Hello,

We supply machines to sign makers and small furniture shops in Brazil. They want a large format CNC router for plywood and MDF. Price decides the sale, so it must be a cheap machine. We expect to sell 12 a year.

A full sheet of 1,220 x 2,440 mm, up to 18 mm thick and 60 kg, has to lie flat on it. Two people lift it on, so the bed may be no higher than 500 mm. We want a cutter travel of 1,150 mm across and 2,470 mm along, with at least 90 mm of lift. Work 60 mm thick must pass under everything that crosses the table, except the cutter. It should feed at 6 m/min against 30 N at the cutter, which may give no more than 0.3 mm.

The space is 3.1 x 1.75 m, including all movement, and the machine may weigh 160 kg. Floors are out of level by up to 15 mm. The shops are full of wood dust, at 10 to 40 °C.

The tool is a 65 mm trim router, 220 V and 710 W, with 6.35 mm cutters. Our own cabinet does the control. It gives 36 V at 400 W for motors, 12 V for signals, and switched 220 V behind a 30 mA RCD. Your work ends at connectors on the machine, and no cabinet lead may fit a wrong one. Nothing may run off its end, and the head must stay up when the power fails. Earth the metal people touch, and keep fingers out of the drives.

The maker is a general machine shop with metal cutting, machining, fabrication and paint. Casting, moulding, plating, plastics, timber and electronics suppliers are close by.

Regards,
Purchasing

---

**What the sheet and the cutter ask**

1. **Loads.** The sheet puts 600 N on the bed, spread out. The cutter's 30 N is harder: at its lowest the tip is 176 mm below the beam's middle, so it twists the beam with 30 x 0.176 = 5.3 N m. I estimate 18 kg for all that travels along the table, 6 kg of it on the cross carriage and 2.1 kg on the lifting slide. At 1 m/s² the long axis needs 18 + 30 = 48 N, the cross axis 6 + 30 = 36 N, and the lift 21 + 2 + 30 = 53 N, each plus friction.

**2.47 m of travel in 3.1 m of floor**

2. **The gantry moves and the bed stands.** A 2.6 m bed that travelled 2.47 m would sweep 5.1 m.

3. **A welded table.** It is mostly 40 mm steel tube with 2 mm walls. A machined base would be straighter, but is too dear for this product. Seven bearers stand 415 mm apart. An inner one takes about 600 x 415/2,440 = 102 N of the sheet and sags about 0.2 mm. Each side member spans 2,660 mm and takes 300 N: alone it sags 300 x 2,660³/(384 x 210,000 x 73,400) = 1 mm with rigid ends, and more otherwise. The bed is 15 mm MDF, 1,300 x 2,600 mm, screwed from below with 4 mm of board above the screw tips. Its top is at 450 mm.

**Straight rails on a frame that is not straight**

4. **V-wheels on aluminium extrusions.** Ball rails are stiffer, but want a straight seat 2.7 m long and cost more. I set 30 x 60 mm extrusions on edge, 1,360 mm apart. Shims level them, and slots and large holes let them move 3 mm sideways. Two props under each rail cut the longest span from 2,640 to 867 mm. Sag goes with the cube, so firm props would cut it some 28 times. These stand on the side members and sink with them, so each member still needs a post and foot at mid-length.

5. **Wheels in the side slots.** The props block the underside, so the wheels run on upright M5 axles, six a side. Aluminium yokes straddle the rail and hold each axle 12 mm from its wheel's middle. From the carriage plate alone the lever would be 52 mm, and the axle would bend (52/12)³ = 81 times as much. The yokes stand 180 and 50 mm ahead of the beam and 40 mm behind it. The cutter, 127 mm ahead, thus stays within the wheelbase. Eccentrics on the outer axles take up play.

**Pushing both ends of a wide gantry**

6. **A rack and a motor on each side.** A 16 x 10 mm screw 2.7 m long must turn at 600 rpm for 6 m/min, but with one end clamped it whips at about 330. A module 1 rack has no such limit, and lies in the rail's upper outer slot. Its M4 screws pass 5 mm holes, because over 30 K the rail's half length grows 1,290 x 11.5e-6 x 30 = 0.45 mm more than the steel.

7. **Direct pinions.** Sixteen teeth give a radius of 8 mm and 50.3 mm a turn. Motors of 2.5 N m, used at half their torque, give about 300 N together against 48 N. The motor stands on a swing plate that a 54 N spring presses toward the rack. The pivot lies on the pitch line, so only the separating force opposes the spring. Mesh holds to 54 x 83/37/tan 20° = 333 N a side, only 7% above the motor's stall force of 2.5/0.008 = 312 N. Should the spring yield, a bush stops the pinion 0.8 mm out, before its 2 mm of tooth clears. An outboard bearing takes about four fifths of the tooth load off the motor's shaft.

**A light head on a thin beam**

8. **Beam.** It is a 50 x 50 mm extrusion with a closed middle cell against twist. I estimate that it gives 0.12 to 0.20 mm at the cutter under 30 N.

9. **Cross drive.** A 16 mm screw would reach the speed here, but adds about 2 kg to the beam; a 15 mm belt weighs under 0.1 kg. Two idlers lead the belt round a 20-tooth pulley of 9.55 mm radius. The 1.2 N m motor at half torque gives 0.6/0.00955 = 63 N against 36 N. Eight wheels between two 8 mm plates hold the carriage. Two folded guards close the room between the plates, where the idlers turn.

10. **Lift.** A Tr8 x 2 screw moves a plate on six wheels along a 20 x 60 mm extrusion. For 300 N at a friction of 0.2 it needs 300 x 3.5 x tan(5.2° + 11.7°) = 320 N mm, and the motor works at 500. The lead angle is 5.2°, so the slide stays up while thread friction exceeds 0.09. A belt would need a brake. Two 608 bearings and threaded collars take the thrust, and two slit rings grip the router. A folded guard hangs from the motor's face round the coupling.

**Ends of travel, cables and plugs**

11. **Stops.** Roller switches stand at both ends of every axis, and one more squares the gantry. From 100 mm/s at 1 m/s² an axis stops in 5 mm. The padded stops therefore stand 10 mm beyond the switches lengthwise and 8 mm crosswise. The lift needs only 0.2 mm and has 4 to 5.

12. **Cables.** The long chain bends at 100 mm in a trough outside the left rail. The cross chain bends at 48 mm, eight cable diameters, in a tray behind the beam. Clamps hold the cables at both ends of each chain. The right motor's cable runs through the beam.

13. **Connector box.** It is under the left side member, with mains behind a partition. The sockets have 4, 5, 6, 7 and 8 pins, and mains has its own inlet, so no cabinet lead fits another's place. The motors are set to 3, 3, 2.8 and 1.5 A: 10.3 A of the 11 A available. The acetal wheels insulate, so a 4 mm² earth runs to frame, gantry, carriage and slide.

**Making twelve a year**

No piece repays a mould or die.

- Frame: sawn tube and 4 mm laser-cut plate, welded and painted together.
- Rails, beam and lift guide: sawn extrusions, with their end cores tapped.
- End carriages: 4 mm steel, laser-cut and folded with a 4 mm inner radius.
- Cross carriage, slide and router rings: milled 6061 plate.
- Wheels and idlers: turned acetal. Eccentrics: turned stainless hexagon bar.
- Connector box: 1.5 mm sheet, folded and seam-welded.
- Guards of belt, pulley and coupling: 1.5 mm sheet, folded and painted.
- Cut metal edges: broken by about 0.3 mm before any paint or anodising. Left sharp, those of the carriage plates, uprights, swing plates, trough, bearers and upper lift plate would cut hands.
- Bought: steppers, router, racks, pinions, belt, pulley, lead screw, coupling, bearings, chains, switches, connectors, feet and screws.

**Assembly and service**

1. Weld and paint the frame, then level it on its feet.
2. Fit out the connector box and screw the bed down.
3. Screw a rack into each rail, roll on its end carriage, lower the rail and shim it.
4. Build the cross carriage and lift, and roll them onto the beam.
5. Bring the beam in between the uprights, square it and fix it.
6. Fit the tray, belt and chains, set the eccentrics, and screw on the belt guards.
7. Fit the long-axis motors, then the router and cables. Set the switches.

Wheels are reset with two spanners and a hex key, the belt by sliding its motor, and the lift nut by one set screw. For the belt and the lift's wheels the belt guards come off first.

**Check against the brief**

- Sheet size: met, on a bed of 1,300 x 2,600 mm. 60 kg lying flat: not shown until the side members have their middle posts and their sag is worked out.
- 18 mm sheet: met, with 20 mm of cutter out. The lift ends level with the board, so the router must be clamped slightly lower for clean through cuts.
- Bed height: met, 450 mm, or 473 with the feet fully raised.
- Travel: just missed. The limit switches trip at the ends of 1,150 x 2,470 mm, so a job must stop short of them. Switches or dogs have to move about 2 mm outward, for which the stops leave room. The cutter covers the sheet's length, but its axis stops 35 mm short of each long edge. Rails 70 mm further apart would cure that, with a beam that bends about a sixth more.
- Lift: met, 100 mm.
- 60 mm work: met, 72 mm under the lowest screw heads.
- 6 m/min against 30 N: the forces suffice; to be tested.
- 0.3 mm at the cutter: not shown, since wheels, lift, belt and side members add to the beam's share. All have to be summed, then tested.
- Space: met, about 2.81 x 1.58 m. The tray passes the rear posts by 55 mm at the end of travel.
- Mass: met by estimate, 140 kg of 160; to be weighed.
- Floor 15 mm out: met, the feet rise 23 mm.
- Dust and temperature: to be tested.
- Router, cabinet supply and plugs: met, with 65 mm clamps, 36 x 10.3 = 371 W of 400, and no two sockets alike.
- End stops: to be tested at speed.
- Head stays up: to be tested, since grease or vibration may bring the thread's friction below 0.09. Even with no friction the slide's 21 N turns the screw with only 21 x 2/(2 x 3.14) = 7 N mm, so the lift motor is specified with at least 20 N mm of detent torque, which holds without current.
- Earthing: continuity to be tested.
- Fingers: missed at the lift's screw, which turns open above and below its nut and needs a folding cover there. The other drives are guarded. Without guards the lift's coupling would be open, and a finger would reach the belt's idlers and a small part of its pulley. The coupling's guard leaves gaps of about 2 mm, and two 5.5 mm key holes 16 mm from the coupling. Its front stands 27 mm from the screw's axis and the router 30 mm, so they clear by 3 mm at the top of the lift. The belt's two guards leave 8 mm slits for the belt, which meets the nearer idler 20 mm behind them.
- Price: not costed; bought parts and shop hours must be priced before release.

One more weak spot remains: the steppers have no encoders, so lost steps go unnoticed. That stays open: the buyer has to say whether the cabinet can check position at the end switches, or closed-loop motors are needed.

design.py (build123d, millimetres) builds the pieces and their assembly, and ends with product, the parts list, where each made piece names the folder of its shop programs. Its other words: bodies: what moves as one, the first standing still; joins: how the copies of a body hold; joints: a tree, each at 0 in the pose drawn; flexible: thin and springy; stops: copies that meet at the end of a range; couples: gears, screws, belts and cables; followers: pushed along until they touch; springs: their two ends; cables: drawn only; order: each copy with the way it comes from, and how far; show: about six seconds of the product at work; carries: the load of its use; yearly: how many are made in a year; spec: the ratings, loads, sizes and flows of such a product; drives: what moves each axis; tools: tool points with their payload. Part 1 of 4:

FILE: design.py
"""Three-axis CNC router: welded table, wheel-guided gantry on racks, belt-driven carriage, screw-driven Z slide."""
import math
from collections import defaultdict, namedtuple

from build123d import *


UP, DOWN, RIGHT, LEFT, BACK, FRONT = (0, 0, 1), (0, 0, -1), (1, 0, 0), (-1, 0, 0), (0, 1, 0), (0, -1, 0)
SIDES = (1, -1)
STANDING = (Align.CENTER, Align.CENTER, Align.MIN)
HANGING = (Align.CENTER, Align.CENTER, Align.MAX)
PITCH = {2: 0.4, 3: 0.5, 4: 0.7, 5: 0.8, 6: 1, 8: 1.25, 12: 1.75}
SINK = 2.24  # ISO 10642 head, in thread diameters
# A machined hole. kind: drill, ream or tap; sink: countersink diameter; counter: (diameter, depth) of a counterbore.
Bore = namedtuple("Bore", "at d depth kind way blind sink counter pitch", defaults=("drill", DOWN, False, 0, None, 0))

# ---- Table
BED_W, BED_L, BED_T, BED_TOP = 1300, 2600, 15, 450
FRAME_TOP = BED_TOP - BED_T
TUBE, TUBE_R = 40, 3
WALL = 2
STEEL, BEND_R = 4, 4  # all steel plate, and its inner bend radius
POST_X, POST_Y, POST_FOOT, RAIL_LOW = 680, 1350, 45, 530
RAIL_SET, PACKING = 3, 2  # slots and shims take up the welded frame's errors in width, length and height
PACK_L, PACK_W, PACK_SLOT, LARGE_WASHER = 26, 20, 8.5, 4
POST_TOP = RAIL_LOW - PACKING - STEEL
CROSS_L, SIDE_L = 2 * POST_X - TUBE, 2 * POST_Y - TUBE
END_MEMBER_H, STRETCHER_H = 50, 60
BEARER_Y = [415 * k for k in range(-3, 4)]
TIE_X, TIE_L = (-345, 0, 345), POST_Y - BEARER_Y[-1] - TUBE
BED_SCREW_X = (-600, -200, 200, 600)  # screwed from below
VENT_D, VENT_AT = 4, 30  # vents of the welded tubes
PROP, PROP_Y, PROP_L = 20, 430, POST_TOP - FRAME_TOP
SADDLE_W, SADDLE_L, SADDLE_SCREW, POST_CAP_SCREW = 28, 66, 23, 30
END_PLATE_LAP, END_PLATE_RISE, FRAME_L = 30, 14, 2 * POST_Y + TUBE
FOOT_D, FOOT_H, FOOT_STUD, WELD_NUT_H = 50, 28, 50, 10  # M12 levelling feet

# ---- V-slot extrusions: 30 series with slot 8, 25 and 20 series with slot 6
Series = namedtuple("Series", "cell rows cells mouth vee lip cavity shoulder floor core web")
RAIL = Series(cell=30, rows=1, cells=2, mouth=8.2, vee=12, lip=2.4, cavity=16.5, shoulder=4.9, floor=9, core=6.8, web=1.9)
BEAM = Series(cell=25, rows=2, cells=2, mouth=6.2, vee=10, lip=2.4, cavity=12.5, shoulder=4.6, floor=7.5, core=5, web=2.2)
GUIDE = Series(cell=20, rows=1, cells=3, mouth=6.2, vee=9, lip=1.8, cavity=11, shoulder=3.5, floor=6.1, core=4.2, web=1.7)
RAIL_W, RAIL_H, RAIL_L = RAIL.cell, RAIL.cell * RAIL.cells, FRAME_L - 2 * PACKING
BEAM_W, BEAM_L = BEAM.cell * BEAM.cells, 2 * POST_X + RAIL_W
SLOT, BEAM_SLOT = RAIL.cell / 2, BEAM.cell / 2  # slots and cores, from the middle of a rail and of the beam
RAIL_Z = RAIL_LOW + RAIL_H / 2

# ---- Axes: where each stands, and the ends of its travel, at which the limit switches trip
GANTRY_Y, Y_ENDS = -470, (-1165, 1305)  # the buffers stand 10 further
CARRIAGE_X, X_ENDS, X_OVERRUN = 495, (-575, 575), 8
Z_RANGE = (-30, 70)  # the end plates stand 5 and 4 further

# ---- Wheels, each on two 625 bearings
Tyre = namedtuple("Tyre", "d w tread")
WHEEL, RAIL_WHEEL = Tyre(24, 10.2, 5), Tyre(26, 13, 6)  # for the Z guide; for rails and beam
BEARING_D, BEARING_W, WHEEL_SEAT, WHEEL_RIB_D, SHIM = 16, 5, 15.92, 14, 1
HUB = BEARING_W + SHIM / 2  # from the middle of a wheel to a bearing's outer face
RAIL_RIDE, BEAM_RIDE, GUIDE_RIDE = [(tyre.d + tyre.tread - series.vee) / 2  # from the slot's face to the axle
                                    for tyre, series in ((RAIL_WHEEL, RAIL), (RAIL_WHEEL, BEAM), (WHEEL, GUIDE))]
SPACER_D, AXLE_HOLE = 10, 5.1
ECCENTRIC_AF, ECCENTRIC_HOLE, SPIGOT_D, SPIGOT_L, THROW = 10, 7.1, 7.05, 2.5, 0.5
ECCENTRIC_NOSE = (8.5, 1)

# ---- Steppers: NEMA 23 face
NEMA, NEMA_HOLES, NEMA_PILOT, NEMA_FLANGE, PILOT_HOLE = 56.4, 47.14, 38.1, 5, 38.4
NEMA_CORNERS = [(a * NEMA_HOLES / 2, b * NEMA_HOLES / 2) for a in SIDES for b in SIDES]
X_MOTOR_L, Y_MOTOR_L, Z_MOTOR_L, Y_MOTOR_D = 56, 98, 76, 56
FRONT_BELL, REAR_BELL, SEAM, TIE_SCREW_R = 10, 24, 0.8, 23
SHAFT_D, Y_SHAFT_D, SHAFT_L, SHAFT_FLAT = 6.35, 8, 21, 0.5
LEAD_OUT, LEAD_TIP = 16, NEMA / 2 + 10  # the M12 socket, from the motor's rear and axis
PLUG_THREAD, PLUG_TAIL = 8, (28, 0, 12)  # angled M12 plug, from the socket's tip
CAP_D, CAP_H, CAP_DEPTH = 62, 11, 8

# ---- Y carriage, from the rail's middle (x outward), the beam's middle (y) and the plate's underside (z)
CARRIAGE_Z = RAIL_LOW + RAIL_H + 7
CARRIAGE_IN, CARRIAGE_OUT, CARRIAGE_FRONT, CARRIAGE_REAR = -35, 51, -190, 50
SKIRT_Y, SKIRT_DROP = (-180, -37), 66
AXLE_X = RAIL_W / 2 + RAIL_RIDE
YOKE_T, YOKE_H, YOKE_OUT, YOKE_GAP, YOKE_BRIDGE, YOKE_R = 20, 40, 41, 38, 5, 4
YOKE_Y = (CARRIAGE_FRONT + YOKE_T / 2, -50, CARRIAGE_REAR - YOKE_T / 2)
Y_SPACER = CARRIAGE_Z - YOKE_H - (RAIL_Z - SLOT) - HUB
MODULE, PINION_TEETH, PRESSURE, BACKLASH = 1, 16, 20, 0.04  # rack drive
RACK_W, RACK_H, RACK_L, RACK_SCREW_Y = 8, 12, 2650, [430 * k for k in range(-3, 4)]
RACK_BACK = RAIL_W / 2 - RAIL.floor
RACK_HOLE = 5  # for M4: takes up the spacing of the rack's threads, and the rail's growth when warm
PINION_R = MODULE * PINION_TEETH / 2
PINION_HUB_D, PINION_Z, PINION_SCREWS = 15, (5, 25, 35), (10, 17)  # hub, teeth and end, below the motor's face
STUB_D, STUB_L, JOURNAL_D, STUB_BEARING_D, STUB_BEARING_Z = Y_SHAFT_D + 0.03, 14.5, 6, 13, PINION_Z[2] + 1  # 686 bearing
HOUSING_X, HOUSING_L, HOUSING_H, HOUSING_SCREW = (-9, 16), 58, 40, (8, 24)  # pinion guard, from the motor's axis
HOUSING_STEP, HOUSING_FLOOR, HOUSING_POCKET, HOUSING_LIP_D, HOUSING_SHIFT = -6, 8.5, 21, 10, 3
Y_MOTOR = (RACK_BACK + RACK_H - MODULE + PINION_R, -125)
SWING, SWING_EAR, SWING_ANGLE = 30, 10, 1.2
# From the motor's axis; the pivot lies on the rack's pitch line, so that the thrust has no lever
SWING_BUSHES = SWING_PIVOT, SWING_KEEPER, SWING_HOLDER = (-PINION_R, -37), (-16, 43), (18, -37)
SWING_TAB_X, SPRING_Y, SPRING_Z, TAB_W, TAB_TOP = 6.5, 46, 22, 20, 30
SPRING_WIRE, SPRING_D, SPRING_COILS, SPRING_FREE = 1.2, 7.5, 7, 20
SPRING_FITTED = CARRIAGE_OUT - Y_MOTOR[0] - SWING_TAB_X - STEEL
BUSH_HOLE, BUSH_D, BUSH_BORE, BUSH_L, BUSH_FLANGE_D, BUSH_FLANGE = 8, 7.95, 4.1, STEEL + 0.3, 13, 1.5
BEAM_Z = CARRIAGE_Z + STEEL + BEAM_W / 2
UPRIGHT_W, UPRIGHT_REAR, UPRIGHT_SHOULDER, BELT_TAB = 58, 10, 35, 34

# ---- X carriage, from the beam's middle
PLATE, PLATE_R, PLATE_GAP = 8, 4, BEAM_W / 2 + 2
X_PLATE_W, BACK_PLATE_W, X_PLATE_LOW, X_PLATE_HIGH = 116, 104, -47, 110
X_AXLE_X, X_AXLE_Z = 44, BEAM_W / 2 + BEAM_RIDE
X_SPACER, MIDDLE_SPACER, AXLE_POCKET = PLATE_GAP - BEAM_SLOT - HUB, BEAM.cell - 2 * HUB, (12, 5)
DECK_Z, DECK_REAR, DECK_TONGUE, DECK_FRONT_SCREW, DECK_REAR_SCREW = 82, 67, (60, 120), 38, 46
X_MOTOR, TENSION = (-12, 33), 6  # the motor slides in slots to tighten the belt
BELT_PITCH, BELT_W, BELT_BACK, BELT_LAND, BELT_TOOTH = 3, 15, 0.8, 0.38, 1.14  # HTD 3M
PULLEY_TEETH, PULLEY_Z, PULLEY_SCREW = 20, (2.5, 10, 11.2, 27.8, 29), 6.5  # hub, flange, teeth, flange, end
PULLEY_R = PULLEY_TEETH * BELT_PITCH / (2 * math.pi)
BELT_Y, BELT_Z, BELT_END = -22, DECK_Z + PLATE - (PULLEY_Z[2] + PULLEY_Z[3]) / 2, 690
BELT_NOTCH_W, BELT_NOTCH_Z = 36, 59
GUARD_W, GUARD_L, GUARD_H, GUARD_SCREW = 32, 17, 30, 7  # pulley guard
BELT_GUARD_Y, BELT_GUARD_W, BELT_GUARD_H, BELT_GUARD_L, BELT_GUARD_SCREW = 3, 44, 31, 52.5, 12  # on the side edges of the deck
IDLER_D, IDLER_W, IDLER_SPACER = 22, 18, DECK_Z - BELT_Z - HUB
IDLER_R = IDLER_D / 2 + BELT_BACK
IDLERS = [(X_MOTOR[0] + s * (PULLEY_R + IDLER_R), BELT_Y + IDLER_R) for s in SIDES]
JAW_X, JAW_L, JAW_H, JAW_T, JAW_SCREW, JAW_GROOVE = 678, 22, 30, 6, 10.5, (2, 1.3)
JAW_GROOVES = [BELT_PITCH * k for k in range(-3, 4)]

# ---- Z axis, from the beam's middle
GUIDE_W, GUIDE_LOW, GUIDE_L = GUIDE.cell * GUIDE.cells, -91, 225
GUIDE_HIGH = GUIDE_LOW + GUIDE_L
GUIDE_Y = -PLATE_GAP - PLATE - GUIDE.cell / 2
GUIDE_SCREWS = [(s * GUIDE.cell, z) for s in SIDES for z in (-37, 53)]
SCREW_OFF, SCREW_D, SCREW_LEAD, SCREW_L = 18, 8, 2, 260  # Tr8 x 2
SCREW_Y = GUIDE_Y - SCREW_OFF
Z_END_T, Z_END_REAR, Z_FOOT_NOSE = 10, SCREW_OFF + GUIDE.cell / 2, 15
THRUST_D, THRUST_W, THRUST_LIP_D = 22, 7, 17  # 608 bearings
COLLAR_D, COLLAR_L, COLLAR_NOSE = 15, 10, (12, 0.5)
MOTOR_SPACER, COUPLING_D, COUPLING_L = 38, 19, 25  # from the top plate to the motor, with the coupling guard's sheet
SHROUD, SHROUD_W, SHROUD_H, SHROUD_EAR = 24, 17, 36, 9  # coupling guard, from the motor's axis and face
Z_PLATE_W, Z_PLATE_H, Z_PLATE_Y, Z_PLATE_Z = 100, 116, SCREW_Y - 8, 2
Z_AXLE_X, Z_AXLE_Z, KEY_HOLE_Z = GUIDE_W / 2 + GUIDE_RIDE, (-46, 0, 46), 56
Z_SPACER = GUIDE_Y - Z_PLATE_Y - HUB
NUT_W, NUT_H, NUT_T, NUT_SCREW, HEAD_POCKET = 40, 40, 15, 12, (12, 3.2)
NUT_SLIT, NUT_SLIT_Y, NUT_SLIT_ROOT, TAKE_UP_X = 4, -10, -12, 14
PIN_D, PIN_L, PIN_AT = 5, 16, 12  # ISO 2338 dowels that carry the nut's thrust
ROUTER_D, ROUTER_OFF, COLLET_Z, CUTTER_D, CUTTER_OUT = 65, 48, -126, 6.35, 20
ROUTER_NOSE, ROUTER_BARREL, ROUTER_TOP, ROUTER_CAP_D, ROUTER_CORD = 30, 190, 240, 68, 226  # above the collet's face
CORD_TIP, CLAMP_BORE = ROUTER_CAP_D / 2 + 10, ROUTER_D + 0.05
CLAMP_T, CLAMP_D, CLAMP_BACK, CLAMP_SCREW, CLAMP_Z = 16, 78, 56, 18, (-16, 34)
CLAMP_LUG_W, CLAMP_LUG, CLAMP_PINCH, CLAMP_SLIT, CLAMP_FILLET = 26, 52, 45, 2, 5.5

# ---- End stops, and limit switches that a ramp trips in passing
STOP_L, STOP_W, STOP_T, STOP_SCREWS, STOP_SUNK, STOP_GAP = 39, 20, 15, (-18, -31.5), 0.6, 9
BUFFER_Z, BUFFER_H, BUFFER_STUD = 6, 5, 12
SWITCH_HOLES, SWITCH_T, SWITCH_TAIL, SWITCH_POLES, LEVER_PIVOT, LEVER_SWING = 9.5, 6.4, 9.3, 8, (-8.6, 7.6), 10.5
SWITCH_FREE, SWITCH_PRESSED = 16.8, 14.2  # from a switch's holes to its roller's top; it trips at 14.8
SWITCH_PLATE_W, SWITCH_PLATE_T, SWITCH_PLATE_EDGE, SWITCH_PLATE_SCREW, SWITCH_SET = 28, 4, 4.5, 8, 1
DOG_W, DOG_T, DOG_L, DOG_RAMP, DOG_SCREWS = 20, 3, 58, 30, (5, 15)
# From a switch plate's screws to its two pairs of holes, for the switches on the carriage and on the rails
SWITCH_REACH, RAIL_SWITCH_REACH = [gap - SWITCH_PRESSED for gap in (-Z_PLATE_Y - DOG_T - PLATE_GAP - PLATE / 2, YOKE_OUT)]
DOG_LIFT = SWITCH_FREE - SWITCH_PRESSED
Y_DOG_DROP, X_DOG_Y, X_SWITCH_X, Z_DOG = 20, 96, 22, (-22, 23)

# ---- Drag chains and cable ways
CABLE_D, SIGNAL_D, CORE_D, LANE, CLIP_RISE, GROMMET_HOLE = 6, 4, 1.5, 6.5, 3.2, 8.5
CHAIN_W, CHAIN_H, CHAIN_SIDE, CHAIN_BAR, CHAIN_PITCH = 62, 20, 6, 2.5, 25  # 50 x 15 inside
CHAIN_END_L, CHAIN_SPARE, CHAIN_SHELF = 36, 5, (CHAIN_H - CABLE_D) / 2
GRIP_L, GRIP_H, GRIP_T, GRIP_GAP, GRIP_SCREW = 63, 12, 10, 45.5, 27
GRIP_X = GRIP_T / 2 - CHAIN_END_L  # from the pin of a chain's last link
TRAY_W, TRAY_H, TRAY_WALL, TRAY_L = 70, 20, 3, 1320  # tray and trough
TRAY_Y, TRAY_Z = CARRIAGE_REAR + TRAY_W / 2, CARRIAGE_Z - TRAY_H - BEAM_Z
X_CHAIN_R, X_CHAIN_END = 48, 25
BRACKET_L, BRACKET_W, BRACKET_H, BRACKET_T, BRACKET_SCREW = 2 * X_CHAIN_END, 85, 30, 4, (18, 18)
BRACKET_TOP = TRAY_Z + TRAY_WALL + 2 * X_CHAIN_R
Y_CHAIN_X, Y_CHAIN_END, WING_OUT, WING_Y = 99, -60, 133, (-60, 32)  # on the left carriage
Y_CHAIN_FIXED = sum(Y_ENDS) / 2 + Y_CHAIN_END
TROUGH_Y, TROUGH_Z = Y_CHAIN_FIXED + CHAIN_END_L - TRAY_L / 2, FRAME_TOP - TUBE
ARM_Y, ARM_L = (-1200, -620, -40), Y_CHAIN_X + (TUBE + TRAY_W) / 2
JUNCTION, JUNCTION_Z, JUNCTION_SCREW, JUNCTION_EAR = (64, 22, 20), 6, 37, 2
OUTLET, OUTLET_AT, OUTLET_SCREW = (45, 41, 20), (40, TRAY_Y + 2 * LANE), (-38, 15)
FLAT_PLUG_W, FLAT_PLUG_H, FLAT_PLUG_PINS, FLAT_PLUG_DEPTH, FLAT_PLUG_OUT = 35.3, 13.7, 19, 17, 18  # flat two-pin plug, NBR 14136
P_CLIP_RISE, P_CLIP_SCREW, P_CLIP_T = 4, 9, 2
GANTRY_STUD, DECK_STUD, SLIDE_STUD = (Y_CHAIN_X - LANE, 22), (30, TRAY_Y - 2 * LANE), (0, 14)  # earth points
EARTH_CLIP, CORD_CLIP, SLIDE_CLIP = (DECK_STUD[0] + P_CLIP_SCREW, 42), (39, 12), (40, SLIDE_STUD[1] + P_CLIP_SCREW)  # their screws
TAG_T, TAG_END, SPRING_WASHER, WASHER_M4 = 1, (20, 0, 3.3), 1.2, 0.8

# ---- Connector box, from the middle of its back: x toward the table's front, y up, z toward the lid
BOX_L, BOX_H, BOX_DEEP, BOX_T, BOX_X, BOX_Y = 300, 90, 70, 1.5, -644, 230
PARTITION_X, WALL_FLANGE, LID_SCREW_IN, LID_SCREW_Y = -76, 16, 9, 25  # mains lies behind the partition
WALLS = [(BOX_L / 2, -1), (PARTITION_X, -1), (-BOX_L / 2, 1)]  # where each stands, and the way its flange points
LID_W, LID_LAP, GASKET_T, GASKET_FITTED, GASKET_W = BOX_H + 4, 15, 3, 2, 8
GLAND_X, GLAND_HOLE, GLAND_DEEP, GLAND_L = [125 - 26 * k for k in range(8)] + [-95, -121], 12.2, 44, 21
SOCKETS = {5: GLAND_X[1], 6: GLAND_X[2], 7: GLAND_X[3], 8: GLAND_X[4], 4: GLAND_X[7]}  # GX16, by their number of pins
SOCKET_HOLE, SOCKET_DEEP = 16.2, 18
INLET, INLET_CUT, INLET_SCREW = (-10, 30), (27.5, 20), 20  # on the rear wall: y, z
FUSE, FUSE_HOLE, FUSE_TAIL, FUSE_POLES, EARTH = (28, 30), 12.3, 32, 4, (-106, 28)
BOARD_L, BOARD_W, BOARD_T, BOARD_AT, BOARD_STANDOFF = 70, 44, 1.6, (-25, 12), 8
BOARD_PLUGS, BOARD_FEED, PLUG_PITCH = [(14 * k - 21, -10) for k in range(4)], (-16, 14), 2.5  # JST XH
PLUG_PINS = (5, 2, 2, 3)  # X and Z limits, Y front, Y rear, home; the two Y limits lie in series and may change places
BOARD_LAMPS, PIPE_D, PIPE_L = [(x + PLUG_PITCH / 2, 12) for x, _ in BOARD_PLUGS[2:]], 4, 53
BOARD_HOLES = [(a * 31, b * 18) for a in SIDES for b in SIDES]


# ================================================================ Shared features
def frame(origin, z=UP, x=None):
    """A place with its z and x directions."""
    return Plane(origin=origin, z_dir=z, x_dir=x or (BACK if z[0] else RIGHT)).location


def core_depth(hole):
    """A blind thread's core is drilled three pitches deeper than it is tapped."""
    return hole.depth + (3 * PITCH[hole.d] if hole.kind == "tap" else 0)


def drill(holes):
    """Cuts a list of holes into the part being built."""
    for hole in holes:
        with Locations(frame(hole.at, hole.way)):
            Cylinder(hole.d / 2, hole.depth, align=STANDING, mode=Mode.SUBTRACT)
            if hole.blind:
                core = (hole.d - (PITCH[hole.d] if hole.kind == "tap" else 0)) / 2
                Cylinder(core, core_depth(hole), align=STANDING, mode=Mode.SUBTRACT)
                with Locations((0, 0, core_depth(hole))):
                    Cone(core, 0, 0.6 * core, align=STANDING, mode=Mode.SUBTRACT)
            if hole.sink:
                Cone(hole.sink / 2, hole.d / 2, (hole.sink - hole.d) / 2, align=STANDING, mode=Mode.SUBTRACT)
            if hole.counter:
                Cylinder(hole.counter[0] / 2, hole.counter[1], align=STANDING, mode=Mode.SUBTRACT)


def fold(flanges, t=STEEL, r=BEND_R):
    """Adds square flanges (start, end, z of the tip) to a sheet that lies on z = 0; each stands to the right of its edge."""
    for start, end, tip in flanges:
        along = Vector(*end) - Vector(*start)
        way, centre = (1, t + r) if tip > 0 else (-1, -r)
        with BuildSketch(Plane(origin=(*start, 0), x_dir=along.cross(Vector(UP)), z_dir=-along)) as section:
            with BuildLine():
                Polyline((r, centre), (r, tip), (r + t, tip), (r + t, centre))
                CenterArc((0, centre), r, 0, -90 * way)
                CenterArc((0, centre), r + t, 0, -90 * way)
                Line((0, 0), (0, t))
            make_face()
        extrude(section.sketch, amount=along.length, dir=along.normalized())


def turned(profile):
    """A solid of revolution about z, from (radius, z) corners."""
    with BuildPart() as part:
        with BuildSketch(Plane.XZ):
            Polygon(*profile, align=None)
        revolve(axis=Axis.Z)
    return part.part


def other_hand(piece):
    with BuildPart() as part:
        add(piece)
        mirror(about=Plane.YZ, mode=Mode.REPLACE)
    return part.part


# ================================================================ Table
def vent(h):
    return [Bore((0, -h / 2, VENT_AT), VENT_D, WALL, way=BACK)]


# Tubes lie along z: width, height, length, holes.
POST = (TUBE, TUBE, POST_TOP - POST_FOOT, [])
SIDE_MEMBER = (TUBE, TUBE, SIDE_L, vent(TUBE))
END_MEMBER = (TUBE, END_MEMBER_H, CROSS_L, vent(END_MEMBER_H))
STRETCHER = (TUBE, STRETCHER_H, CROSS_L, vent(STRETCHER_H))
BEARER = (TUBE, TUBE, CROSS_L, [Bore((0, s * TUBE / 2, CROSS_L / 2 + x), d, WALL, way=(0, -s, 0))  # screw and driver pass the lower wall
                                for s, d in ((1, 5.5), (-1, 11)) for x in BED_SCREW_X])
TIE = (TUBE, TUBE, TIE_L, vent(TUBE))
RAIL_PROP = (PROP, PROP, PROP_L, [])
TROUGH_ARM = (PROP, PROP, ARM_L, [])
BED_HOLES = [Bore((x, y, 0), 3.5, 11.5, way=UP, blind=True) for x in BED_SCREW_X for y in BEARER_Y]


def tube(w, h, length, holes):
    with BuildPart() as part:
        with BuildSketch():
            RectangleRounded(w, h, TUBE_R)
            RectangleRounded(w - 2 * WALL, h - 2 * WALL, TUBE_R - WALL, mode=Mode.SUBTRACT)
        extrude(amount=length)
        drill(holes)
    return part.part


def make_post():
    return tube(*POST)


def make_side_member():
    return tube(*SIDE_MEMBER)


def make_end_member():
    return tube(*END_MEMBER)


def make_stretcher():
    return tube(*STRETCHER)


def make_bearer():
    return tube(*BEARER)


def make_tie():
    return tube(*TIE)


def make_rail_prop():
    return tube(*RAIL_PROP)


def make_trough_arm():
    return tube(*TROUGH_ARM)


def steel_plate(sketch, t=STEEL):
    with BuildPart() as part:
        extrude(sketch, amount=t)
    return part.part


def saddle_sketch():
    with BuildSketch() as plan:
        RectangleRounded(SADDLE_W, SADDLE_L, 3)
        with Locations((0, -SADDLE_SCREW), (0, SADDLE_SCREW)):
            SlotCenterToCenter(2 * RAIL_SET, 5.5, mode=Mode.SUBTRACT)
        Circle(VENT_D / 2, mode=Mode.SUBTRACT)  # vents the prop
    return plan.sketch


def make_saddle():
    return steel_plate(saddle_sketch())


def post_cap_sketch():
    """Closes the post, and reaches past it to take a rail bolt."""
    with BuildSketch() as plan:
        with Locations((0, TUBE / 2)):
            RectangleRounded(TUBE, POST_CAP_SCREW + (TUBE + PACK_W) / 2, TUBE_R, align=(Align.CENTER, Align.MAX))
        with Locations((0, -POST_CAP_SCREW)):
            SlotCenterToCenter(2 * RAIL_SET, 5.5, mode=Mode.SUBTRACT)
    return plan.sketch


def make_post_cap():
    return steel_plate(post_cap_sketch())


def rail_shim_sketch():
    with BuildSketch() as plan:
        RectangleRounded(PACK_L, PACK_W, 2)
        SlotCenterPoint((PACK_L / 2, 0), (0, 0), PACK_SLOT, mode=Mode.SUBTRACT)
    return plan.sketch


def make_rail_shim():
    # Leaves of 0.1 to 2 are packed until the rail lies straight and level; the pack is drawn as one leaf
    return steel_plate(rail_shim_sketch(), PACKING)


def rail_end_plate_sketch():
    with BuildSketch() as plan:
        with Locations((0, (END_PLATE_RISE - END_PLATE_LAP) / 2)):
            RectangleRounded(RAIL_W + 2, RAIL_H + END_PLATE_LAP + END_PLATE_RISE, 2)
        with Locations((0, -SLOT), (0, SLOT)):  # the rail is set sideways and in height
            Circle(8 / 2 + RAIL_SET, mode=Mode.SUBTRACT)
        with Locations((0, CARRIAGE_Z - RAIL_Z)):  # buffer
            Circle(4.5 / 2, mode=Mode.SUBTRACT)
    return plan.sketch


def make_rail_end_plate():
    return steel_plate(rail_end_plate_sketch())


def foot_plate_sketch():
    with BuildSketch() as plan:
        RectangleRounded(TUBE, TUBE, TUBE_R)
        Circle(13.5 / 2, mode=Mode.SUBTRACT)
    return plan.sketch


def make_foot_plate():
    return steel_plate(foot_plate_sketch())


def make_bed():
    with BuildPart() as part:
        Box(BED_W, BED_L, BED_T, align=STANDING)
        drill(BED_HOLES)
    return part.part


# ================================================================ Extrusions
def cores(series):
    across, along = [[series.cell * (k - (count - 1) / 2) for k in range(count)] for count in (series.rows, series.cells)]
    return [(x, y) for x in across for y in along]


def slot_section(series):
    """The section of a V-slot extrusion, its long side along y."""
    face = series.cell / 2
    floor = series.cavity / 2 - (series.floor - series.shoulder)
    slot = [(face, series.vee / 2), (face - (series.vee - series.mouth) / 2, series.mouth / 2), (face - series.lip, series.mouth / 2),
            (face - series.lip, series.cavity / 2), (face - series.shoulder, series.cavity / 2), (face - series.floor, floor)]
    waist = face - series.cavity / 2 - series.web
    void = [(face - series.lip, waist), (floor + series.floor - waist, waist), (floor, series.floor)]
    void += [(-x, y) for x, y in void[::-1]]
    centres = cores(series)
    last_x, last_y = centres[-1]
    mouths = [Location((x, y), turn) for x, y in centres
              for turn, outermost in ((0, x == last_x), (90, y == last_y), (180, x == -last_x), (-90, y == -last_y)) if outermost]
    voids = [Location((x, y + face)) for x, y in centres if y < last_y] + [Location((x + face, y), 90) for x, y in centres if x < last_x]
    with BuildSketch() as section:
        RectangleRounded(series.cell * series.rows, series.cell * series.cells, 1.5)
        with Locations(*mouths):
            Polygon(*slot, *[(x, -y) for x, y in slot[::-1]], align=None, mode=Mode.SUBTRACT)
        with Locations(*centres):
            Circle(series.core / 2, mode=Mode.SUBTRACT)
        with Locations(*voids):
            Polygon(*void, *[(x, -y) for x, y in void[::-1]], align=None, mode=Mode.SUBTRACT)
        if series.rows > 1:  # the four voids meet in one closed cell
            for turn in (0, 90):
                Rectangle(2 * series.floor, series.cell, rotation=turn, mode=Mode.SUBTRACT)
    return section.sketch


def end_threads(series, length, d, depth):
    return [Bore((*c, s * length / 2), d, depth, "tap", (0, 0, -s)) for s in SIDES for c in cores(series)]


RAIL_HOLES = end_threads(RAIL, RAIL_L, 8, 20) + [Bore((-RACK_BACK, SLOT, y), RACK_HOLE, 2 * RACK_BACK, way=RIGHT) for y in RACK_SCREW_Y]
BEAM_HOLES = end_threads(BEAM, BEAM_L, 6, 20)
GUIDE_HOLES = end_threads(GUIDE, GUIDE_L, 5, 15)


def extrusion(series, length, holes):
    with BuildPart() as part:
        extrude(slot_section(series), amount=length / 2, both=True)
        drill(holes)
    return part.part


def make_rail():
    return extrusion(RAIL, RAIL_L, RAIL_HOLES)


def make_beam():
    return extrusion(BEAM, BEAM_L, BEAM_HOLES)


def make_z_guide():
    return extrusion(GUIDE, GUIDE_L, GUIDE_HOLES)


# ================================================================ Wheels and spacers
LEAD_IN = 0.3
WHEEL_RIM, RAIL_WHEEL_RIM = [[((d - w + tread) / 2, w / 2), (d / 2, tread / 2)] for d, w, tread in (WHEEL, RAIL_WHEEL)]
IDLER_RIM = [(IDLER_D / 2 - LEAD_IN, IDLER_W / 2), (IDLER_D / 2, IDLER_W / 2 - LEAD_IN)]


def roller(rim):
    """A rim with a bearing seat in each face and a rib between them."""
    face, seat = rim[0][1], WHEEL_SEAT / 2
    half = [(WHEEL_RIB_D / 2, SHIM / 2), (seat, SHIM / 2), (seat, face - LEAD_IN), (seat + LEAD_IN, face), *rim]
    return turned(half + [(r, -z) for r, z in half[::-1]])


def make_wheel():
    return roller(WHEEL_RIM)


def make_rail_wheel():
    return roller(RAIL_WHEEL_RIM)


def make_idler():
    return roller(IDLER_RIM)


def spacer(length):
    with BuildPart() as part:
        Cylinder(SPACER_D / 2, length, align=STANDING)
        chamfer(part.edges().filter_by(GeomType.CIRCLE), LEAD_IN)
        Hole(AXLE_HOLE / 2)
    return part.part


def make_y_spacer():
    return spacer(Y_SPACER)


def make_x_spacer():
    return spacer(X_SPACER)


def make_middle_spacer():
    return spacer(MIDDLE_SPACER)


def make_z_spacer():
    return spacer(Z_SPACER)


def make_idler_spacer():
    return spacer(IDLER_SPACER)


def make_motor_spacer():
    return spacer(MOTOR_SPACER - BOX_T)


def eccentric_bore(length):
    return [Bore((THROW, 0, length + SPIGOT_L), AXLE_HOLE, length + SPIGOT_L)]


def eccentric(length):
    """Its spigot turns in the plate and carries the axle toward the rail; the axle's nut then clamps it."""
    with BuildPart() as part:
        with BuildSketch(Plane.XY.offset(ECCENTRIC_NOSE[1])):
            RegularPolygon(ECCENTRIC_AF / 2, 6, major_radius=False)
        extrude(amount=length - ECCENTRIC_NOSE[1])
        Cylinder(ECCENTRIC_NOSE[0] / 2, length, align=STANDING)  # bears on the inner ring only
        Cylinder(SPIGOT_D / 2, length + SPIGOT_L, align=STANDING)
        chamfer(part.edges().sort_by(Axis.Z)[-1], LEAD_IN / 2)
        drill(eccentric_bore(length))
    return part.part


def make_y_eccentric():
    return eccentric(Y_SPACER)


def make_x_eccentric():
    return eccentric(X_SPACER)


def make_z_eccentric():
    return eccentric(Z_SPACER)


# ================================================================ Y carriages
def from_motor(x, y):
    return Y_MOTOR[0] + x, Y_MOTOR[1] + y


TAB_Y = Y_MOTOR[1] + SPRING_Y
CARRIAGE_FLANGES = [
    ((CARRIAGE_OUT, TAB_Y - TAB_W / 2), (CARRIAGE_OUT, TAB_Y + TAB_W / 2), TAB_TOP),  # spring seat
    ((CARRIAGE_IN, SKIRT_Y[1]), (CARRIAGE_IN, SKIRT_Y[0]), -SKIRT_DROP)]  # chip skirt
CARRIAGE_HOLES = [
    *[Bore((-AXLE_X, y, STEEL), AXLE_HOLE, STEEL, "ream") for y in YOKE_Y],
    *[Bore((AXLE_X, y, STEEL), AXLE_HOLE + 2 * THROW, STEEL, "ream") for y in YOKE_Y],
    *[Bore((*from_motor(*p), STEEL), 4, STEEL, "tap") for p in SWING_BUSHES],
    Bore((CARRIAGE_OUT + BEND_R + STEEL, TAB_Y, SPRING_Z), 4, STEEL, "tap", LEFT)]
WING_HOLES = [Bore((*GANTRY_STUD, STEEL), 4, STEEL, "tap"),
              *[Bore((Y_CHAIN_X + s * GRIP_SCREW, Y_CHAIN_END - GRIP_X, STEEL), 4.5, STEEL) for s in SIDES]]


def carriage_plate_sketch(wing=False):
    """The left plate has a wing for the end of the Y chain."""
    with BuildSketch() as plan:
        with Locations((CARRIAGE_IN, CARRIAGE_FRONT)):
            Rectangle(CARRIAGE_OUT - CARRIAGE_IN, CARRIAGE_REAR - CARRIAGE_FRONT, align=Align.MIN)
        if wing:
            with Locations((0, WING_Y[0])):
                Rectangle(WING_OUT, WING_Y[1] - WING_Y[0], align=Align.MIN)
        fillet(plan.vertices(), PLATE_R)
        with Locations(from_motor(HOUSING_X[0] - 1, 0)):  # the pinion guard goes in outboard of the rack, then under it
            RectangleRounded(HOUSING_X[1] + HOUSING_SHIFT - HOUSING_X[0] + 2, HOUSING_L + 3, 1, align=(Align.MIN, Align.CENTER), mode=Mode.SUBTRACT)
        with Locations(*[(-AXLE_X, s * BEAM_SLOT) for s in SIDES]):  # screws into the beam's lower slots
            Circle(5.5 / 2, mode=Mode.SUBTRACT)
    return plan.sketch


def carriage_plate(sketch, holes):
    with BuildPart() as part:
        extrude(sketch, amount=STEEL)
        fold(CARRIAGE_FLANGES)
        drill(holes)
    return part.part


def make_right_carriage_plate():
    return carriage_plate(carriage_plate_sketch(), CARRIAGE_HOLES)


def make_left_carriage_plate():
    return other_hand(carriage_plate(carriage_plate_sketch(wing=True), CARRIAGE_HOLES + WING_HOLES))


YOKE_HOLES = [
    *[Bore((s * AXLE_X, 0, YOKE_H), d, YOKE_H, "ream") for s, d in ((-1, AXLE_HOLE), (1, ECCENTRIC_HOLE))],
    *[Bore((YOKE_OUT, 0, Y_DOG_DROP + z), 4, 14, "tap", LEFT) for z in DOG_SCREWS],  # the middle yoke carries a trip dog
    *[Bore((-AXLE_X, s * YOKE_T / 2, TRAY_H / 2), 4, 9, "tap", (0, -s, 0)) for s in SIDES]]  # the rear yokes carry the tray


def make_yoke():
    """Straddles the rail and holds a pair of axles close above their wheels; it lies on its back, legs up."""
    with BuildPart() as part:
        with BuildSketch(Plane.XZ):
            with Locations((CARRIAGE_IN, 0)):
                Rectangle(YOKE_OUT - CARRIAGE_IN, YOKE_H, align=Align.MIN)
            with Locations((0, YOKE_H)):
                RectangleRounded(YOKE_GAP, 2 * (YOKE_H - YOKE_BRIDGE), YOKE_R, mode=Mode.SUBTRACT)
        extrude(amount=YOKE_T / 2, both=True)
        drill(YOKE_HOLES)
    return part.part


HOUSING_SCREWS = [(HOUSING_SCREW[0], s * HOUSING_SCREW[1]) for s in SIDES]
HOUSING_HOLES = [Bore((*p, HOUSING_H), 4, 14, "tap", blind=True) for p in HOUSING_SCREWS]
STUB_SEAT_Z = STEEL + HOUSING_H - STUB_BEARING_Z - BEARING_W
STUB_SEAT = Bore((0, 0, HOUSING_FLOOR), HOUSING_LIP_D, HOUSING_FLOOR, counter=(STUB_BEARING_D - 0.01, HOUSING_FLOOR - STUB_SEAT_Z))


def make_pinion_guard():
    """Hangs from the swing plate round the pinion; its foot reaches under the rack with the pinion's outboard bearing."""
    with BuildPart() as part:
        with Locations((HOUSING_X[0], 0)):
            Box(HOUSING_X[1] - HOUSING_X[0], HOUSING_L, HOUSING_H, align=(Align.MIN, Align.CENTER, Align.MIN))
        with BuildSketch(Plane.XY.offset(HOUSING_FLOOR)):
            SlotCenterPoint((HOUSING_STEP, 0), (0, 0), HOUSING_POCKET)
            with Locations((HOUSING_STEP, 0)):
                Rectangle(HOUSING_POCKET, HOUSING_L, align=(Align.MAX, Align.CENTER))
        extrude(amount=HOUSING_H, mode=Mode.SUBTRACT)
        drill([STUB_SEAT, *HOUSING_HOLES])
        mouths = part.edges().filter_by(GeomType.CIRCLE).filter_by_position(Axis.Z, HOUSING_FLOOR - 0.1, HOUSING_FLOOR + 0.1)
        chamfer(mouths.sort_by(SortBy.RADIUS)[0], LEAD_IN)
    return part.part


def make_pinion_stub():
    """Pressed into the pinion's bore beyond the motor's shaft; its journal runs in the outboard bearing."""
    with BuildPart() as part:
        Cylinder(STUB_D / 2, STUB_L, align=HANGING)
        Cylinder(JOURNAL_D / 2, BEARING_W, align=STANDING)
        rims = part.edges().filter_by(GeomType.CIRCLE).sort_by(Axis.Z)
        chamfer([rims[0], rims[-1]], LEAD_IN)
    return part.part


SWING_FLANGES = [((SWING_TAB_X, SPRING_Y - TAB_W / 2), (SWING_TAB_X, SPRING_Y + TAB_W / 2), TAB_TOP - STEEL)]
SWING_HOLES = [
    *[Bore((*p, STEEL), 4, STEEL, "tap") for p in NEMA_CORNERS],
    *[Bore((*p, STEEL), 4.5, STEEL, sink=4 * SINK) for p in HOUSING_SCREWS],
    Bore((*SWING_PIVOT, STEEL), BUSH_HOLE, STEEL, "ream"),
    Bore((SWING_TAB_X + BEND_R + STEEL, SPRING_Y, SPRING_Z - STEEL), 5.5, STEEL, way=LEFT)]


def swing_plate_sketch():
    nose, tail = SWING_PIVOT[1] - SWING_EAR, SPRING_Y + TAB_W / 2
    with BuildSketch() as plan:
        Polygon((-SWING, nose), (SWING, nose), (SWING, SWING), (SWING_TAB_X, SWING), (SWING_TAB_X, tail), (-SWING, tail), align=None)
        fillet([v for v in plan.vertices() if v.Y < tail or v.X < 0], 3)
        Circle(PILOT_HOLE / 2, mode=Mode.SUBTRACT)  # the motor centres itself on the outboard bearing before it is screwed tight
        with Locations(SWING_KEEPER):
            SlotCenterToCenter(3, BUSH_HOLE + 0.5, mode=Mode.SUBTRACT)  # its end keeps the pinion from jumping a tooth
        with Locations(SWING_HOLDER):
            SlotCenterToCenter(2, BUSH_HOLE + 0.5, rotation=90, mode=Mode.SUBTRACT)
    return plan.sketch


def make_right_swing_plate():
    with BuildPart() as part:
        extrude(swing_plate_sketch(), amount=STEEL)
        fold(SWING_FLANGES)
        drill(SWING_HOLES)
    return part.part


def make_left_swing_plate():
    return other_hand(make_right_swing_plate())


# The upright lies with x toward the front and y up; the belt's back rests on its tab.
BELT_SEAT = -BELT_Y - BELT_BACK
NECK = BELT_SEAT - BEND_R - STEEL
UPRIGHT_FLANGES = [((NECK, BELT_Z - JAW_H / 2), (NECK, BELT_Z + JAW_H / 2), BELT_TAB)]
UPRIGHT_HOLES = [Bore((BELT_SEAT, BELT_Z + s * JAW_SCREW, BEAM_L / 2 + STEEL - JAW_X), 4, STEEL, "tap", LEFT) for s in SIDES]


def upright_sketch():
    half, top = UPRIGHT_W / 2, BELT_Z + JAW_H / 2
    with BuildSketch() as plan:
        Polygon((-half, -BEAM_W / 2), (half, -BEAM_W / 2), (half, UPRIGHT_SHOULDER), (NECK, UPRIGHT_SHOULDER), (NECK, top),
                (-UPRIGHT_REAR, top), (-half, BEAM_W / 2), align=None)
        fillet([v for v in plan.vertices() if 0 < v.Y < top or (v.Y > 0 and v.X < NECK - 1)], PLATE_R)
        with Locations(*cores(BEAM)):
            Circle(6.6 / 2, mode=Mode.SUBTRACT)
        Circle(GROMMET_HOLE / 2, mode=Mode.SUBTRACT)  # the right motor's cable runs through the beam
    return plan.sketch


def make_right_upright():
    with BuildPart() as part:
        extrude(upright_sketch(), amount=STEEL)
        fold(UPRIGHT_FLANGES)
        drill(UPRIGHT_HOLES)
    return part.part


def make_left_upright():
    return other_hand(make_right_upright())


def make_pivot_bush():
    with BuildPart() as part:
        Cylinder(BUSH_FLANGE_D / 2, BUSH_FLANGE, align=STANDING)
        Cylinder(BUSH_D / 2, BUSH_FLANGE + BUSH_L, align=STANDING)
        chamfer(part.edges().sort_by(Axis.Z)[-1], LEAD_IN)
        Hole(BUSH_BORE / 2)
    return part.part


def make_mesh_spring():
    with BuildPart() as part:
        Cylinder(SPRING_D / 2, SPRING_FITTED, align=STANDING)
        Hole(SPRING_D / 2 - SPRING_WIRE)
    return part.part


CAP_BORE, CAP_EDGE, CAP_LEAD_IN = Y_MOTOR_D + 0.3, 1, 0.5
CORD, GROOVE_D, GROOVE_W, GROOVE_Z = 1.5, Y_MOTOR_D + 2.4, 2, 7  # O-ring 56 x 1.5, squeezed by a fifth


def make_motor_cap():
    """Keeps dust out of the upright motor's rear bearing; an O-ring holds it, warm or cold."""
    bore, rim = CAP_BORE / 2, CAP_D / 2
    return turned([(0, 0), (rim - CAP_EDGE, 0), (rim, CAP_EDGE), (rim, CAP_H), (bore + CAP_LEAD_IN, CAP_H), (bore, CAP_H - CAP_LEAD_IN),
                   *[(r, GROOVE_Z + k * GROOVE_W / 2) for r, k in ((bore, 1), (GROOVE_D / 2, 1), (GROOVE_D / 2, -1), (bore, -1))],
                   (bore, CAP_H - CAP_DEPTH), (0, CAP_H - CAP_DEPTH)])


# ================================================================ X carriage
def x_axle_holes(counter=None):
    return [Bore((s * X_AXLE_X, z, PLATE), d, PLATE, "ream", counter=counter) for z, d in ((X_AXLE_Z, AXLE_HOLE), (-X_AXLE_Z, ECCENTRIC_HOLE)) for s in SIDES]


Z_SWITCH_Z = {e: Z_PLATE_Z + Z_DOG[1] + Z_RANGE[e > 0] for e in SIDES}
X_SWITCH_Z = TRAY_Z + SWITCH_PRESSED + SWITCH_REACH
OUTLET_SCREWS = [(OUTLET_AT[0] + OUTLET_SCREW[0], OUTLET_AT[1] + s * OUTLET_SCREW[1]) for s in SIDES]
FRONT_PLATE_HOLES = [
    *x_axle_holes(AXLE_POCKET),
    *[Bore((*p, PLATE), 5.5, PLATE) for p in GUIDE_SCREWS],
    Bore((Z_AXLE_X, KEY_HOLE_Z, PLATE), 7, PLATE),  # a key holds the axles of the Z eccentrics while their nuts are tightened
    *[Bore((s * DECK_FRONT_SCREW, DECK_Z + PLATE / 2, PLATE), 4.5, PLATE, sink=4 * SINK) for s in SIDES],
    *[Bore((-X_PLATE_W / 2, z + s * SWITCH_PLATE_SCREW, PLATE / 2), 4, 9, "tap", RIGHT, True) for z in Z_SWITCH_Z.values() for s in SIDES]]
BACK_PLATE_HOLES = [
    *x_axle_holes(),
    *[Bore((s * BRACKET_SCREW[0], BRACKET_TOP - BRACKET_SCREW[1], PLATE), 5, PLATE, "tap") for s in SIDES],
    *[Bore((s * JUNCTION_SCREW, JUNCTION_Z, PLATE), 4, PLATE, "tap") for s in SIDES],
    *[Bore((s * X_SWITCH_X + e * SWITCH_PLATE_SCREW, X_SWITCH_Z, PLATE), 4, PLATE, "tap") for s in SIDES for e in SIDES],
    *[Bore((s * DECK_REAR_SCREW, DECK_Z, PLATE / 2), 4, 10, "tap", FRONT, True) for s in SIDES]]
DECK_HOLES = [
    *[Bore((*p, PLATE), AXLE_HOLE, PLATE, "ream") for p in IDLERS],
    *[Bore((*p, PLATE), 4, PLATE, "tap") for p in (DECK_STUD, EARTH_CLIP, CORD_CLIP, *OUTLET_SCREWS)],
    *[Bore((s * DECK_REAR_SCREW, PLATE_GAP + PLATE / 2, PLATE), 4.5, PLATE, sink=4 * SINK) for s in SIDES],
    *[Bore((s * DECK_FRONT_SCREW, -PLATE_GAP, PLATE / 2), 4, 10, "tap", BACK, True) for s in SIDES],
    *[Bore((s * BACK_PLATE_W / 2, BELT_GUARD_Y + e * BELT_GUARD_SCREW, PLATE / 2), 4, 7, "tap", (-s, 0, 0), True) for s in SIDES for e in SIDES]]
JAW_HOLES = [Bore((0, s * JAW_SCREW, JAW_T), 4.5, JAW_T) for s in SIDES]


def front_plate_sketch():
    with BuildSketch() as plan:
        with Locations((0, (X_PLATE_LOW + X_PLATE_HIGH) / 2)):
            RectangleRounded(X_PLATE_W, X_PLATE_HIGH - X_PLATE_LOW, PLATE_R)
    return plan.sketch


def make_front_plate():
    with BuildPart() as part:
        extrude(front_plate_sketch(), amount=PLATE)
        drill(FRONT_PLATE_HOLES)
    return part.part


def back_plate_sketch():
    with BuildSketch() as plan:
        with Locations((0, (X_PLATE_LOW + DECK_Z) / 2)):
            RectangleRounded(BACK_PLATE_W, DECK_Z - X_PLATE_LOW, PLATE_R / 2)
        with Locations((X_MOTOR[0], DECK_Z)):  # the belt's loop passes through
            RectangleRounded(BELT_NOTCH_W, 2 * (DECK_Z - BELT_NOTCH_Z), 6, mode=Mode.SUBTRACT)
    return plan.sketch


def make_back_plate():
    with BuildPart() as part:
        extrude(back_plate_sketch(), amount=PLATE)
        drill(BACK_PLATE_HOLES)
    return part.part


# Slots of the deck: centre and width.
DECK_SLOTS = [(X_MOTOR, PILOT_HOLE)] + [((X_MOTOR[0] + x, X_MOTOR[1] + y), 5.5) for x, y in NEMA_CORNERS]


def motor_deck_sketch():
    with BuildSketch() as plan:
        with Locations((0, -PLATE_GAP)):
            Rectangle(BACK_PLATE_W, DECK_REAR + PLATE_GAP, align=(Align.CENTER, Align.MIN))
        with Locations((BACK_PLATE_W / 2, 0)):  # the tongue carries the router's outlet
            Rectangle(*DECK_TONGUE, align=(Align.MAX, Align.MIN))
        fillet(plan.vertices(), 5.5)
        for centre, width in DECK_SLOTS:
            with Locations(centre):
                SlotCenterToCenter(TENSION, width, rotation=90, mode=Mode.SUBTRACT)
    return plan.sketch


def make_motor_deck():
    with BuildPart() as part:
        extrude(motor_deck_sketch(), amount=PLATE)
        drill(DECK_HOLES)
    return part.part


def make_belt_jaw():
    with BuildPart() as part:
        Box(JAW_L, JAW_H, JAW_T, align=STANDING)
        with Locations(*[(x, 0, JAW_T) for x in JAW_GROOVES]):
            Box(JAW_GROOVE[0], JAW_H, JAW_GROOVE[1], align=HANGING, mode=Mode.SUBTRACT)
        drill(JAW_HOLES)
    return part.part


# ================================================================ Z axis
# The end plates lie with the screw at the origin, y toward the front and the bearing's recess on top.
BEARING_SEAT = Bore((0, 0, Z_END_T), THRUST_LIP_D, Z_END_T, counter=(THRUST_D - 0.01, THRUST_W))  # 608 bearing, pressed in
TOP_SCREW_X, FOOT_SCREW_X = (0, GUIDE.cell), (-GUIDE.cell, GUIDE.cell)
MOTOR_POSTS = [(x, y) for x, y in NEMA_CORNERS if x < 0 or y > 0]
Z_TOP_HOLES = [BEARING_SEAT,
               *[Bore((x, -SCREW_OFF, Z_END_T), 5.5, Z_END_T) for x in TOP_SCREW_X],
               *[Bore((*p, Z_END_T), 5, Z_END_T, "tap") for p in MOTOR_POSTS]]
Z_FOOT_HOLES = [BEARING_SEAT, *[Bore((x, -SCREW_OFF, Z_END_T), 5.5, Z_END_T) for x in FOOT_SCREW_X]]

Z_PLATE_HOLES = [
    *[Bore((-x, z, PLATE), 4, PLATE, "tap") for x, z in (SLIDE_STUD, SLIDE_CLIP)],
    *[Bore((x - Z_DOG[0], Z_DOG[1], PLATE), 4, PLATE, "tap") for x in DOG_SCREWS],
    *[Bore((s * Z_AXLE_X, z, PLATE), d, PLATE, "ream") for s, d in ((1, AXLE_HOLE), (-1, ECCENTRIC_HOLE)) for z in Z_AXLE_Z],
    *[Bore((s * NUT_SCREW, 0, PLATE), 5, PLATE, "tap") for s in SIDES],
    *[Bore((s * NUT_SCREW, PIN_AT, PLATE), PIN_D - 0.03, PLATE, "ream") for s in SIDES],
    *[Bore((s * CLAMP_SCREW, z, PLATE), 5.5, PLATE, sink=5 * SINK) for s in SIDES for z in CLAMP_Z]]
NUT_HOLES = [*[Bore((s * NUT_SCREW, 0, NUT_T), 5.5, NUT_T, counter=HEAD_POCKET) for s in SIDES],
             *[Bore((s * NUT_SCREW, PIN_AT, NUT_T), PIN_D - 0.03, NUT_T, "ream") for s in SIDES]]
NUT_THREADS = [Bore((0, NUT_H / 2, SCREW_Y - Z_PLATE_Y), SCREW_D, NUT_H, "tap", FRONT, pitch=SCREW_LEAD),
               Bore((TAKE_UP_X, -NUT_H / 2, NUT_T / 2), 4, (NUT_H - NUT_SLIT) / 2 + NUT_SLIT_Y, "tap", BACK)]
COLLAR_THREAD = Bore((0, 0, COLLAR_L), SCREW_D, COLLAR_L, "tap", pitch=SCREW_LEAD)
COLLAR_SCREW = Bore((0, -COLLAR_D / 2, COLLAR_L / 2), 3, (COLLAR_D - SCREW_D + SCREW_LEAD) / 2 + 0.5, "tap", BACK)
CLAMP_HOLES = [
    *[Bore((s * CLAMP_SCREW, ROUTER_OFF, CLAMP_T / 2), 5, 14, "tap", FRONT, True) for s in SIDES],
    Bore((CLAMP_LUG_W / 2, -CLAMP_PINCH, CLAMP_T / 2), 5.5, (CLAMP_LUG_W - CLAMP_SLIT) / 2, way=LEFT),
    Bore((-CLAMP_LUG_W / 2, -CLAMP_PINCH, CLAMP_T / 2), 5, (CLAMP_LUG_W - CLAMP_SLIT) / 2, "tap", RIGHT)]


def z_end_sketch(nose):
    with BuildSketch() as plan:
        with Locations((0, (nose - Z_END_REAR) / 2)):
            RectangleRounded(GUIDE_W, nose + Z_END_REAR, 2)
    return plan.sketch


def z_end_plate(nose, holes):
    with BuildPart() as part:
        extrude(z_end_sketch(nose), amount=Z_END_T)
        drill(holes)
        chamfer(part.edges().filter_by(GeomType.CIRCLE).group_by(Axis.Z)[-1].sort_by(SortBy.RADIUS)[-1], LEAD_IN)
    return part.part


def make_z_top_plate():
    return z_end_plate(Z_END_REAR, Z_TOP_HOLES)


def make_z_foot_plate():
    return z_end_plate(Z_FOOT_NOSE, Z_FOOT_HOLES)


def z_plate_sketch():
    with BuildSketch() as plan:
        RectangleRounded(Z_PLATE_W, Z_PLATE_H, 2 * PLATE_R)
    return plan.sketch


def make_z_plate():
    with BuildPart() as part:
        extrude(z_plate_sketch(), amount=PLATE)
        drill(Z_PLATE_HOLES)
    return part.part


def make_nut_block():
    """A set screw spreads the slit and takes up the thread's wear."""
    with BuildPart() as part:
        with BuildSketch():
            Rectangle(NUT_W, NUT_H)
            SlotCenterPoint((NUT_W / 2, NUT_SLIT_Y), (NUT_SLIT_ROOT, NUT_SLIT_Y), NUT_SLIT, mode=Mode.SUBTRACT)
        extrude(amount=NUT_T)
        drill(NUT_HOLES + NUT_THREADS)
    return part.part


def make_lock_collar():
    """A round Tr8 x 2 nut: its thread carries the thrust, and a brass-tipped set screw keeps it from turning."""
    with BuildPart() as part:
        Cylinder(COLLAR_D / 2, COLLAR_L - COLLAR_NOSE[1], align=STANDING)
        Cylinder(COLLAR_NOSE[0] / 2, COLLAR_L, align=STANDING)  # bears on the inner ring only
        drill([COLLAR_THREAD, COLLAR_SCREW])
    return part.part


def router_clamp_sketch():
    with BuildSketch() as plan:
        Circle(CLAMP_D / 2)
        Rectangle(CLAMP_BACK, ROUTER_OFF, align=(Align.CENTER, Align.MIN))
        Rectangle(CLAMP_LUG_W, CLAMP_LUG, align=(Align.CENTER, Align.MAX))
        fillet([v for v in plan.vertices() if 1 < abs(v.Y) < CLAMP_D / 2], CLAMP_FILLET)
        fillet([v for v in plan.vertices() if v.Y > ROUTER_OFF - 1 or v.Y < 1 - CLAMP_LUG], 1.5)
        Circle(CLAMP_BORE / 2, mode=Mode.SUBTRACT)
    return plan.sketch


def make_router_clamp():
    with BuildPart() as part:
        extrude(router_clamp_sketch(), amount=CLAMP_T)
        Box(CLAMP_SLIT, CLAMP_LUG, CLAMP_T, align=(Align.CENTER, Align.MAX, Align.MIN), mode=Mode.SUBTRACT)
        drill(CLAMP_HOLES)
    return part.part


# ================================================================ Stops, cable ways, connector box
STOP_HOLES = [
    *[Bore((0, y, STOP_T), 5.5, STOP_T, sink=5 * SINK + 2 * STOP_SUNK) for y in STOP_SCREWS],
    Bore((0, 0, BUFFER_Z), 4, 10, "tap", FRONT, True)]
SWITCH_PLATE_HOLES = [Bore((s * SWITCH_HOLES / 2, y, SWITCH_PLATE_T), 2, SWITCH_PLATE_T, "tap") for s in SIDES for y in (SWITCH_REACH, RAIL_SWITCH_REACH)]
DOG_HOLES = [Bore((x, 0, DOG_T), 4.5, DOG_T) for x in DOG_SCREWS]
X_DOG_X, TRAY_SCREW = X_ENDS[1] + X_SWITCH_X, POST_X - AXLE_X
TRAY_HOLES = [
    *[Bore((s * TRAY_SCREW, e * TRAY_W / 2, TRAY_H / 2), 5, TRAY_WALL, way=(0, -e, 0)) for s in SIDES for e in SIDES],  # the key passes the rear wall
    *[Bore((s * X_DOG_X, X_DOG_Y - y - TRAY_Y, TRAY_WALL), 4.5, TRAY_WALL, sink=4 * SINK) for s in SIDES for y in DOG_SCREWS],
    *[Bore((X_CHAIN_END + GRIP_X, s * GRIP_SCREW, 0), 4.5, TRAY_WALL, way=UP) for s in SIDES]]
TROUGH_HOLES = [Bore((TROUGH_Y - Y_CHAIN_FIXED + GRIP_X, s * GRIP_SCREW, 0), 4.5, TRAY_WALL, way=UP) for s in SIDES]
GRIP_HOLES = [Bore((s * GRIP_SCREW, GRIP_H, GRIP_T / 2), 4.2, GRIP_H, way=FRONT) for s in SIDES]
BRACKET_HOLES = [
    *[Bore((s * GUARD_SCREW - X_MOTOR[0], GUARD_SCREW, 0), 4, BRACKET_T, "tap", UP) for s in SIDES],
    *[Bore((s * BRACKET_SCREW[0], 0, BRACKET_SCREW[1]), 5.5, BRACKET_T, way=BACK) for s in SIDES],
    *[Bore((-X_CHAIN_END - GRIP_X, TRAY_Y + s * GRIP_SCREW - PLATE_GAP - PLATE, 0), 4.5, BRACKET_T, way=UP) for s in SIDES]]


def make_stop_block():
    """Faces +y, and carries a padded stop screw."""
    with BuildPart() as part:
        Box(STOP_W, STOP_L, STOP_T, align=(Align.CENTER, Align.MAX, Align.MIN))
        drill(STOP_HOLES)
    return part.part


def switch_plate_sketch():
    """Its forks let each switch be set to its own trip point."""
    with BuildSketch() as plan:
        with Locations((0, RAIL_SWITCH_REACH / 2)):
            RectangleRounded(SWITCH_PLATE_W, RAIL_SWITCH_REACH + 2 * SWITCH_PLATE_EDGE, 2)
        with GridLocations(2 * SWITCH_PLATE_SCREW, 0, 2, 1):
            SlotCenterPoint((0, -SWITCH_PLATE_EDGE), (0, SWITCH_SET), 4.5, mode=Mode.SUBTRACT)
    return plan.sketch


def make_switch_plate():
    with BuildPart() as part:
        extrude(switch_plate_sketch(), amount=SWITCH_PLATE_T)
        drill(SWITCH_PLATE_HOLES)
    return part.part
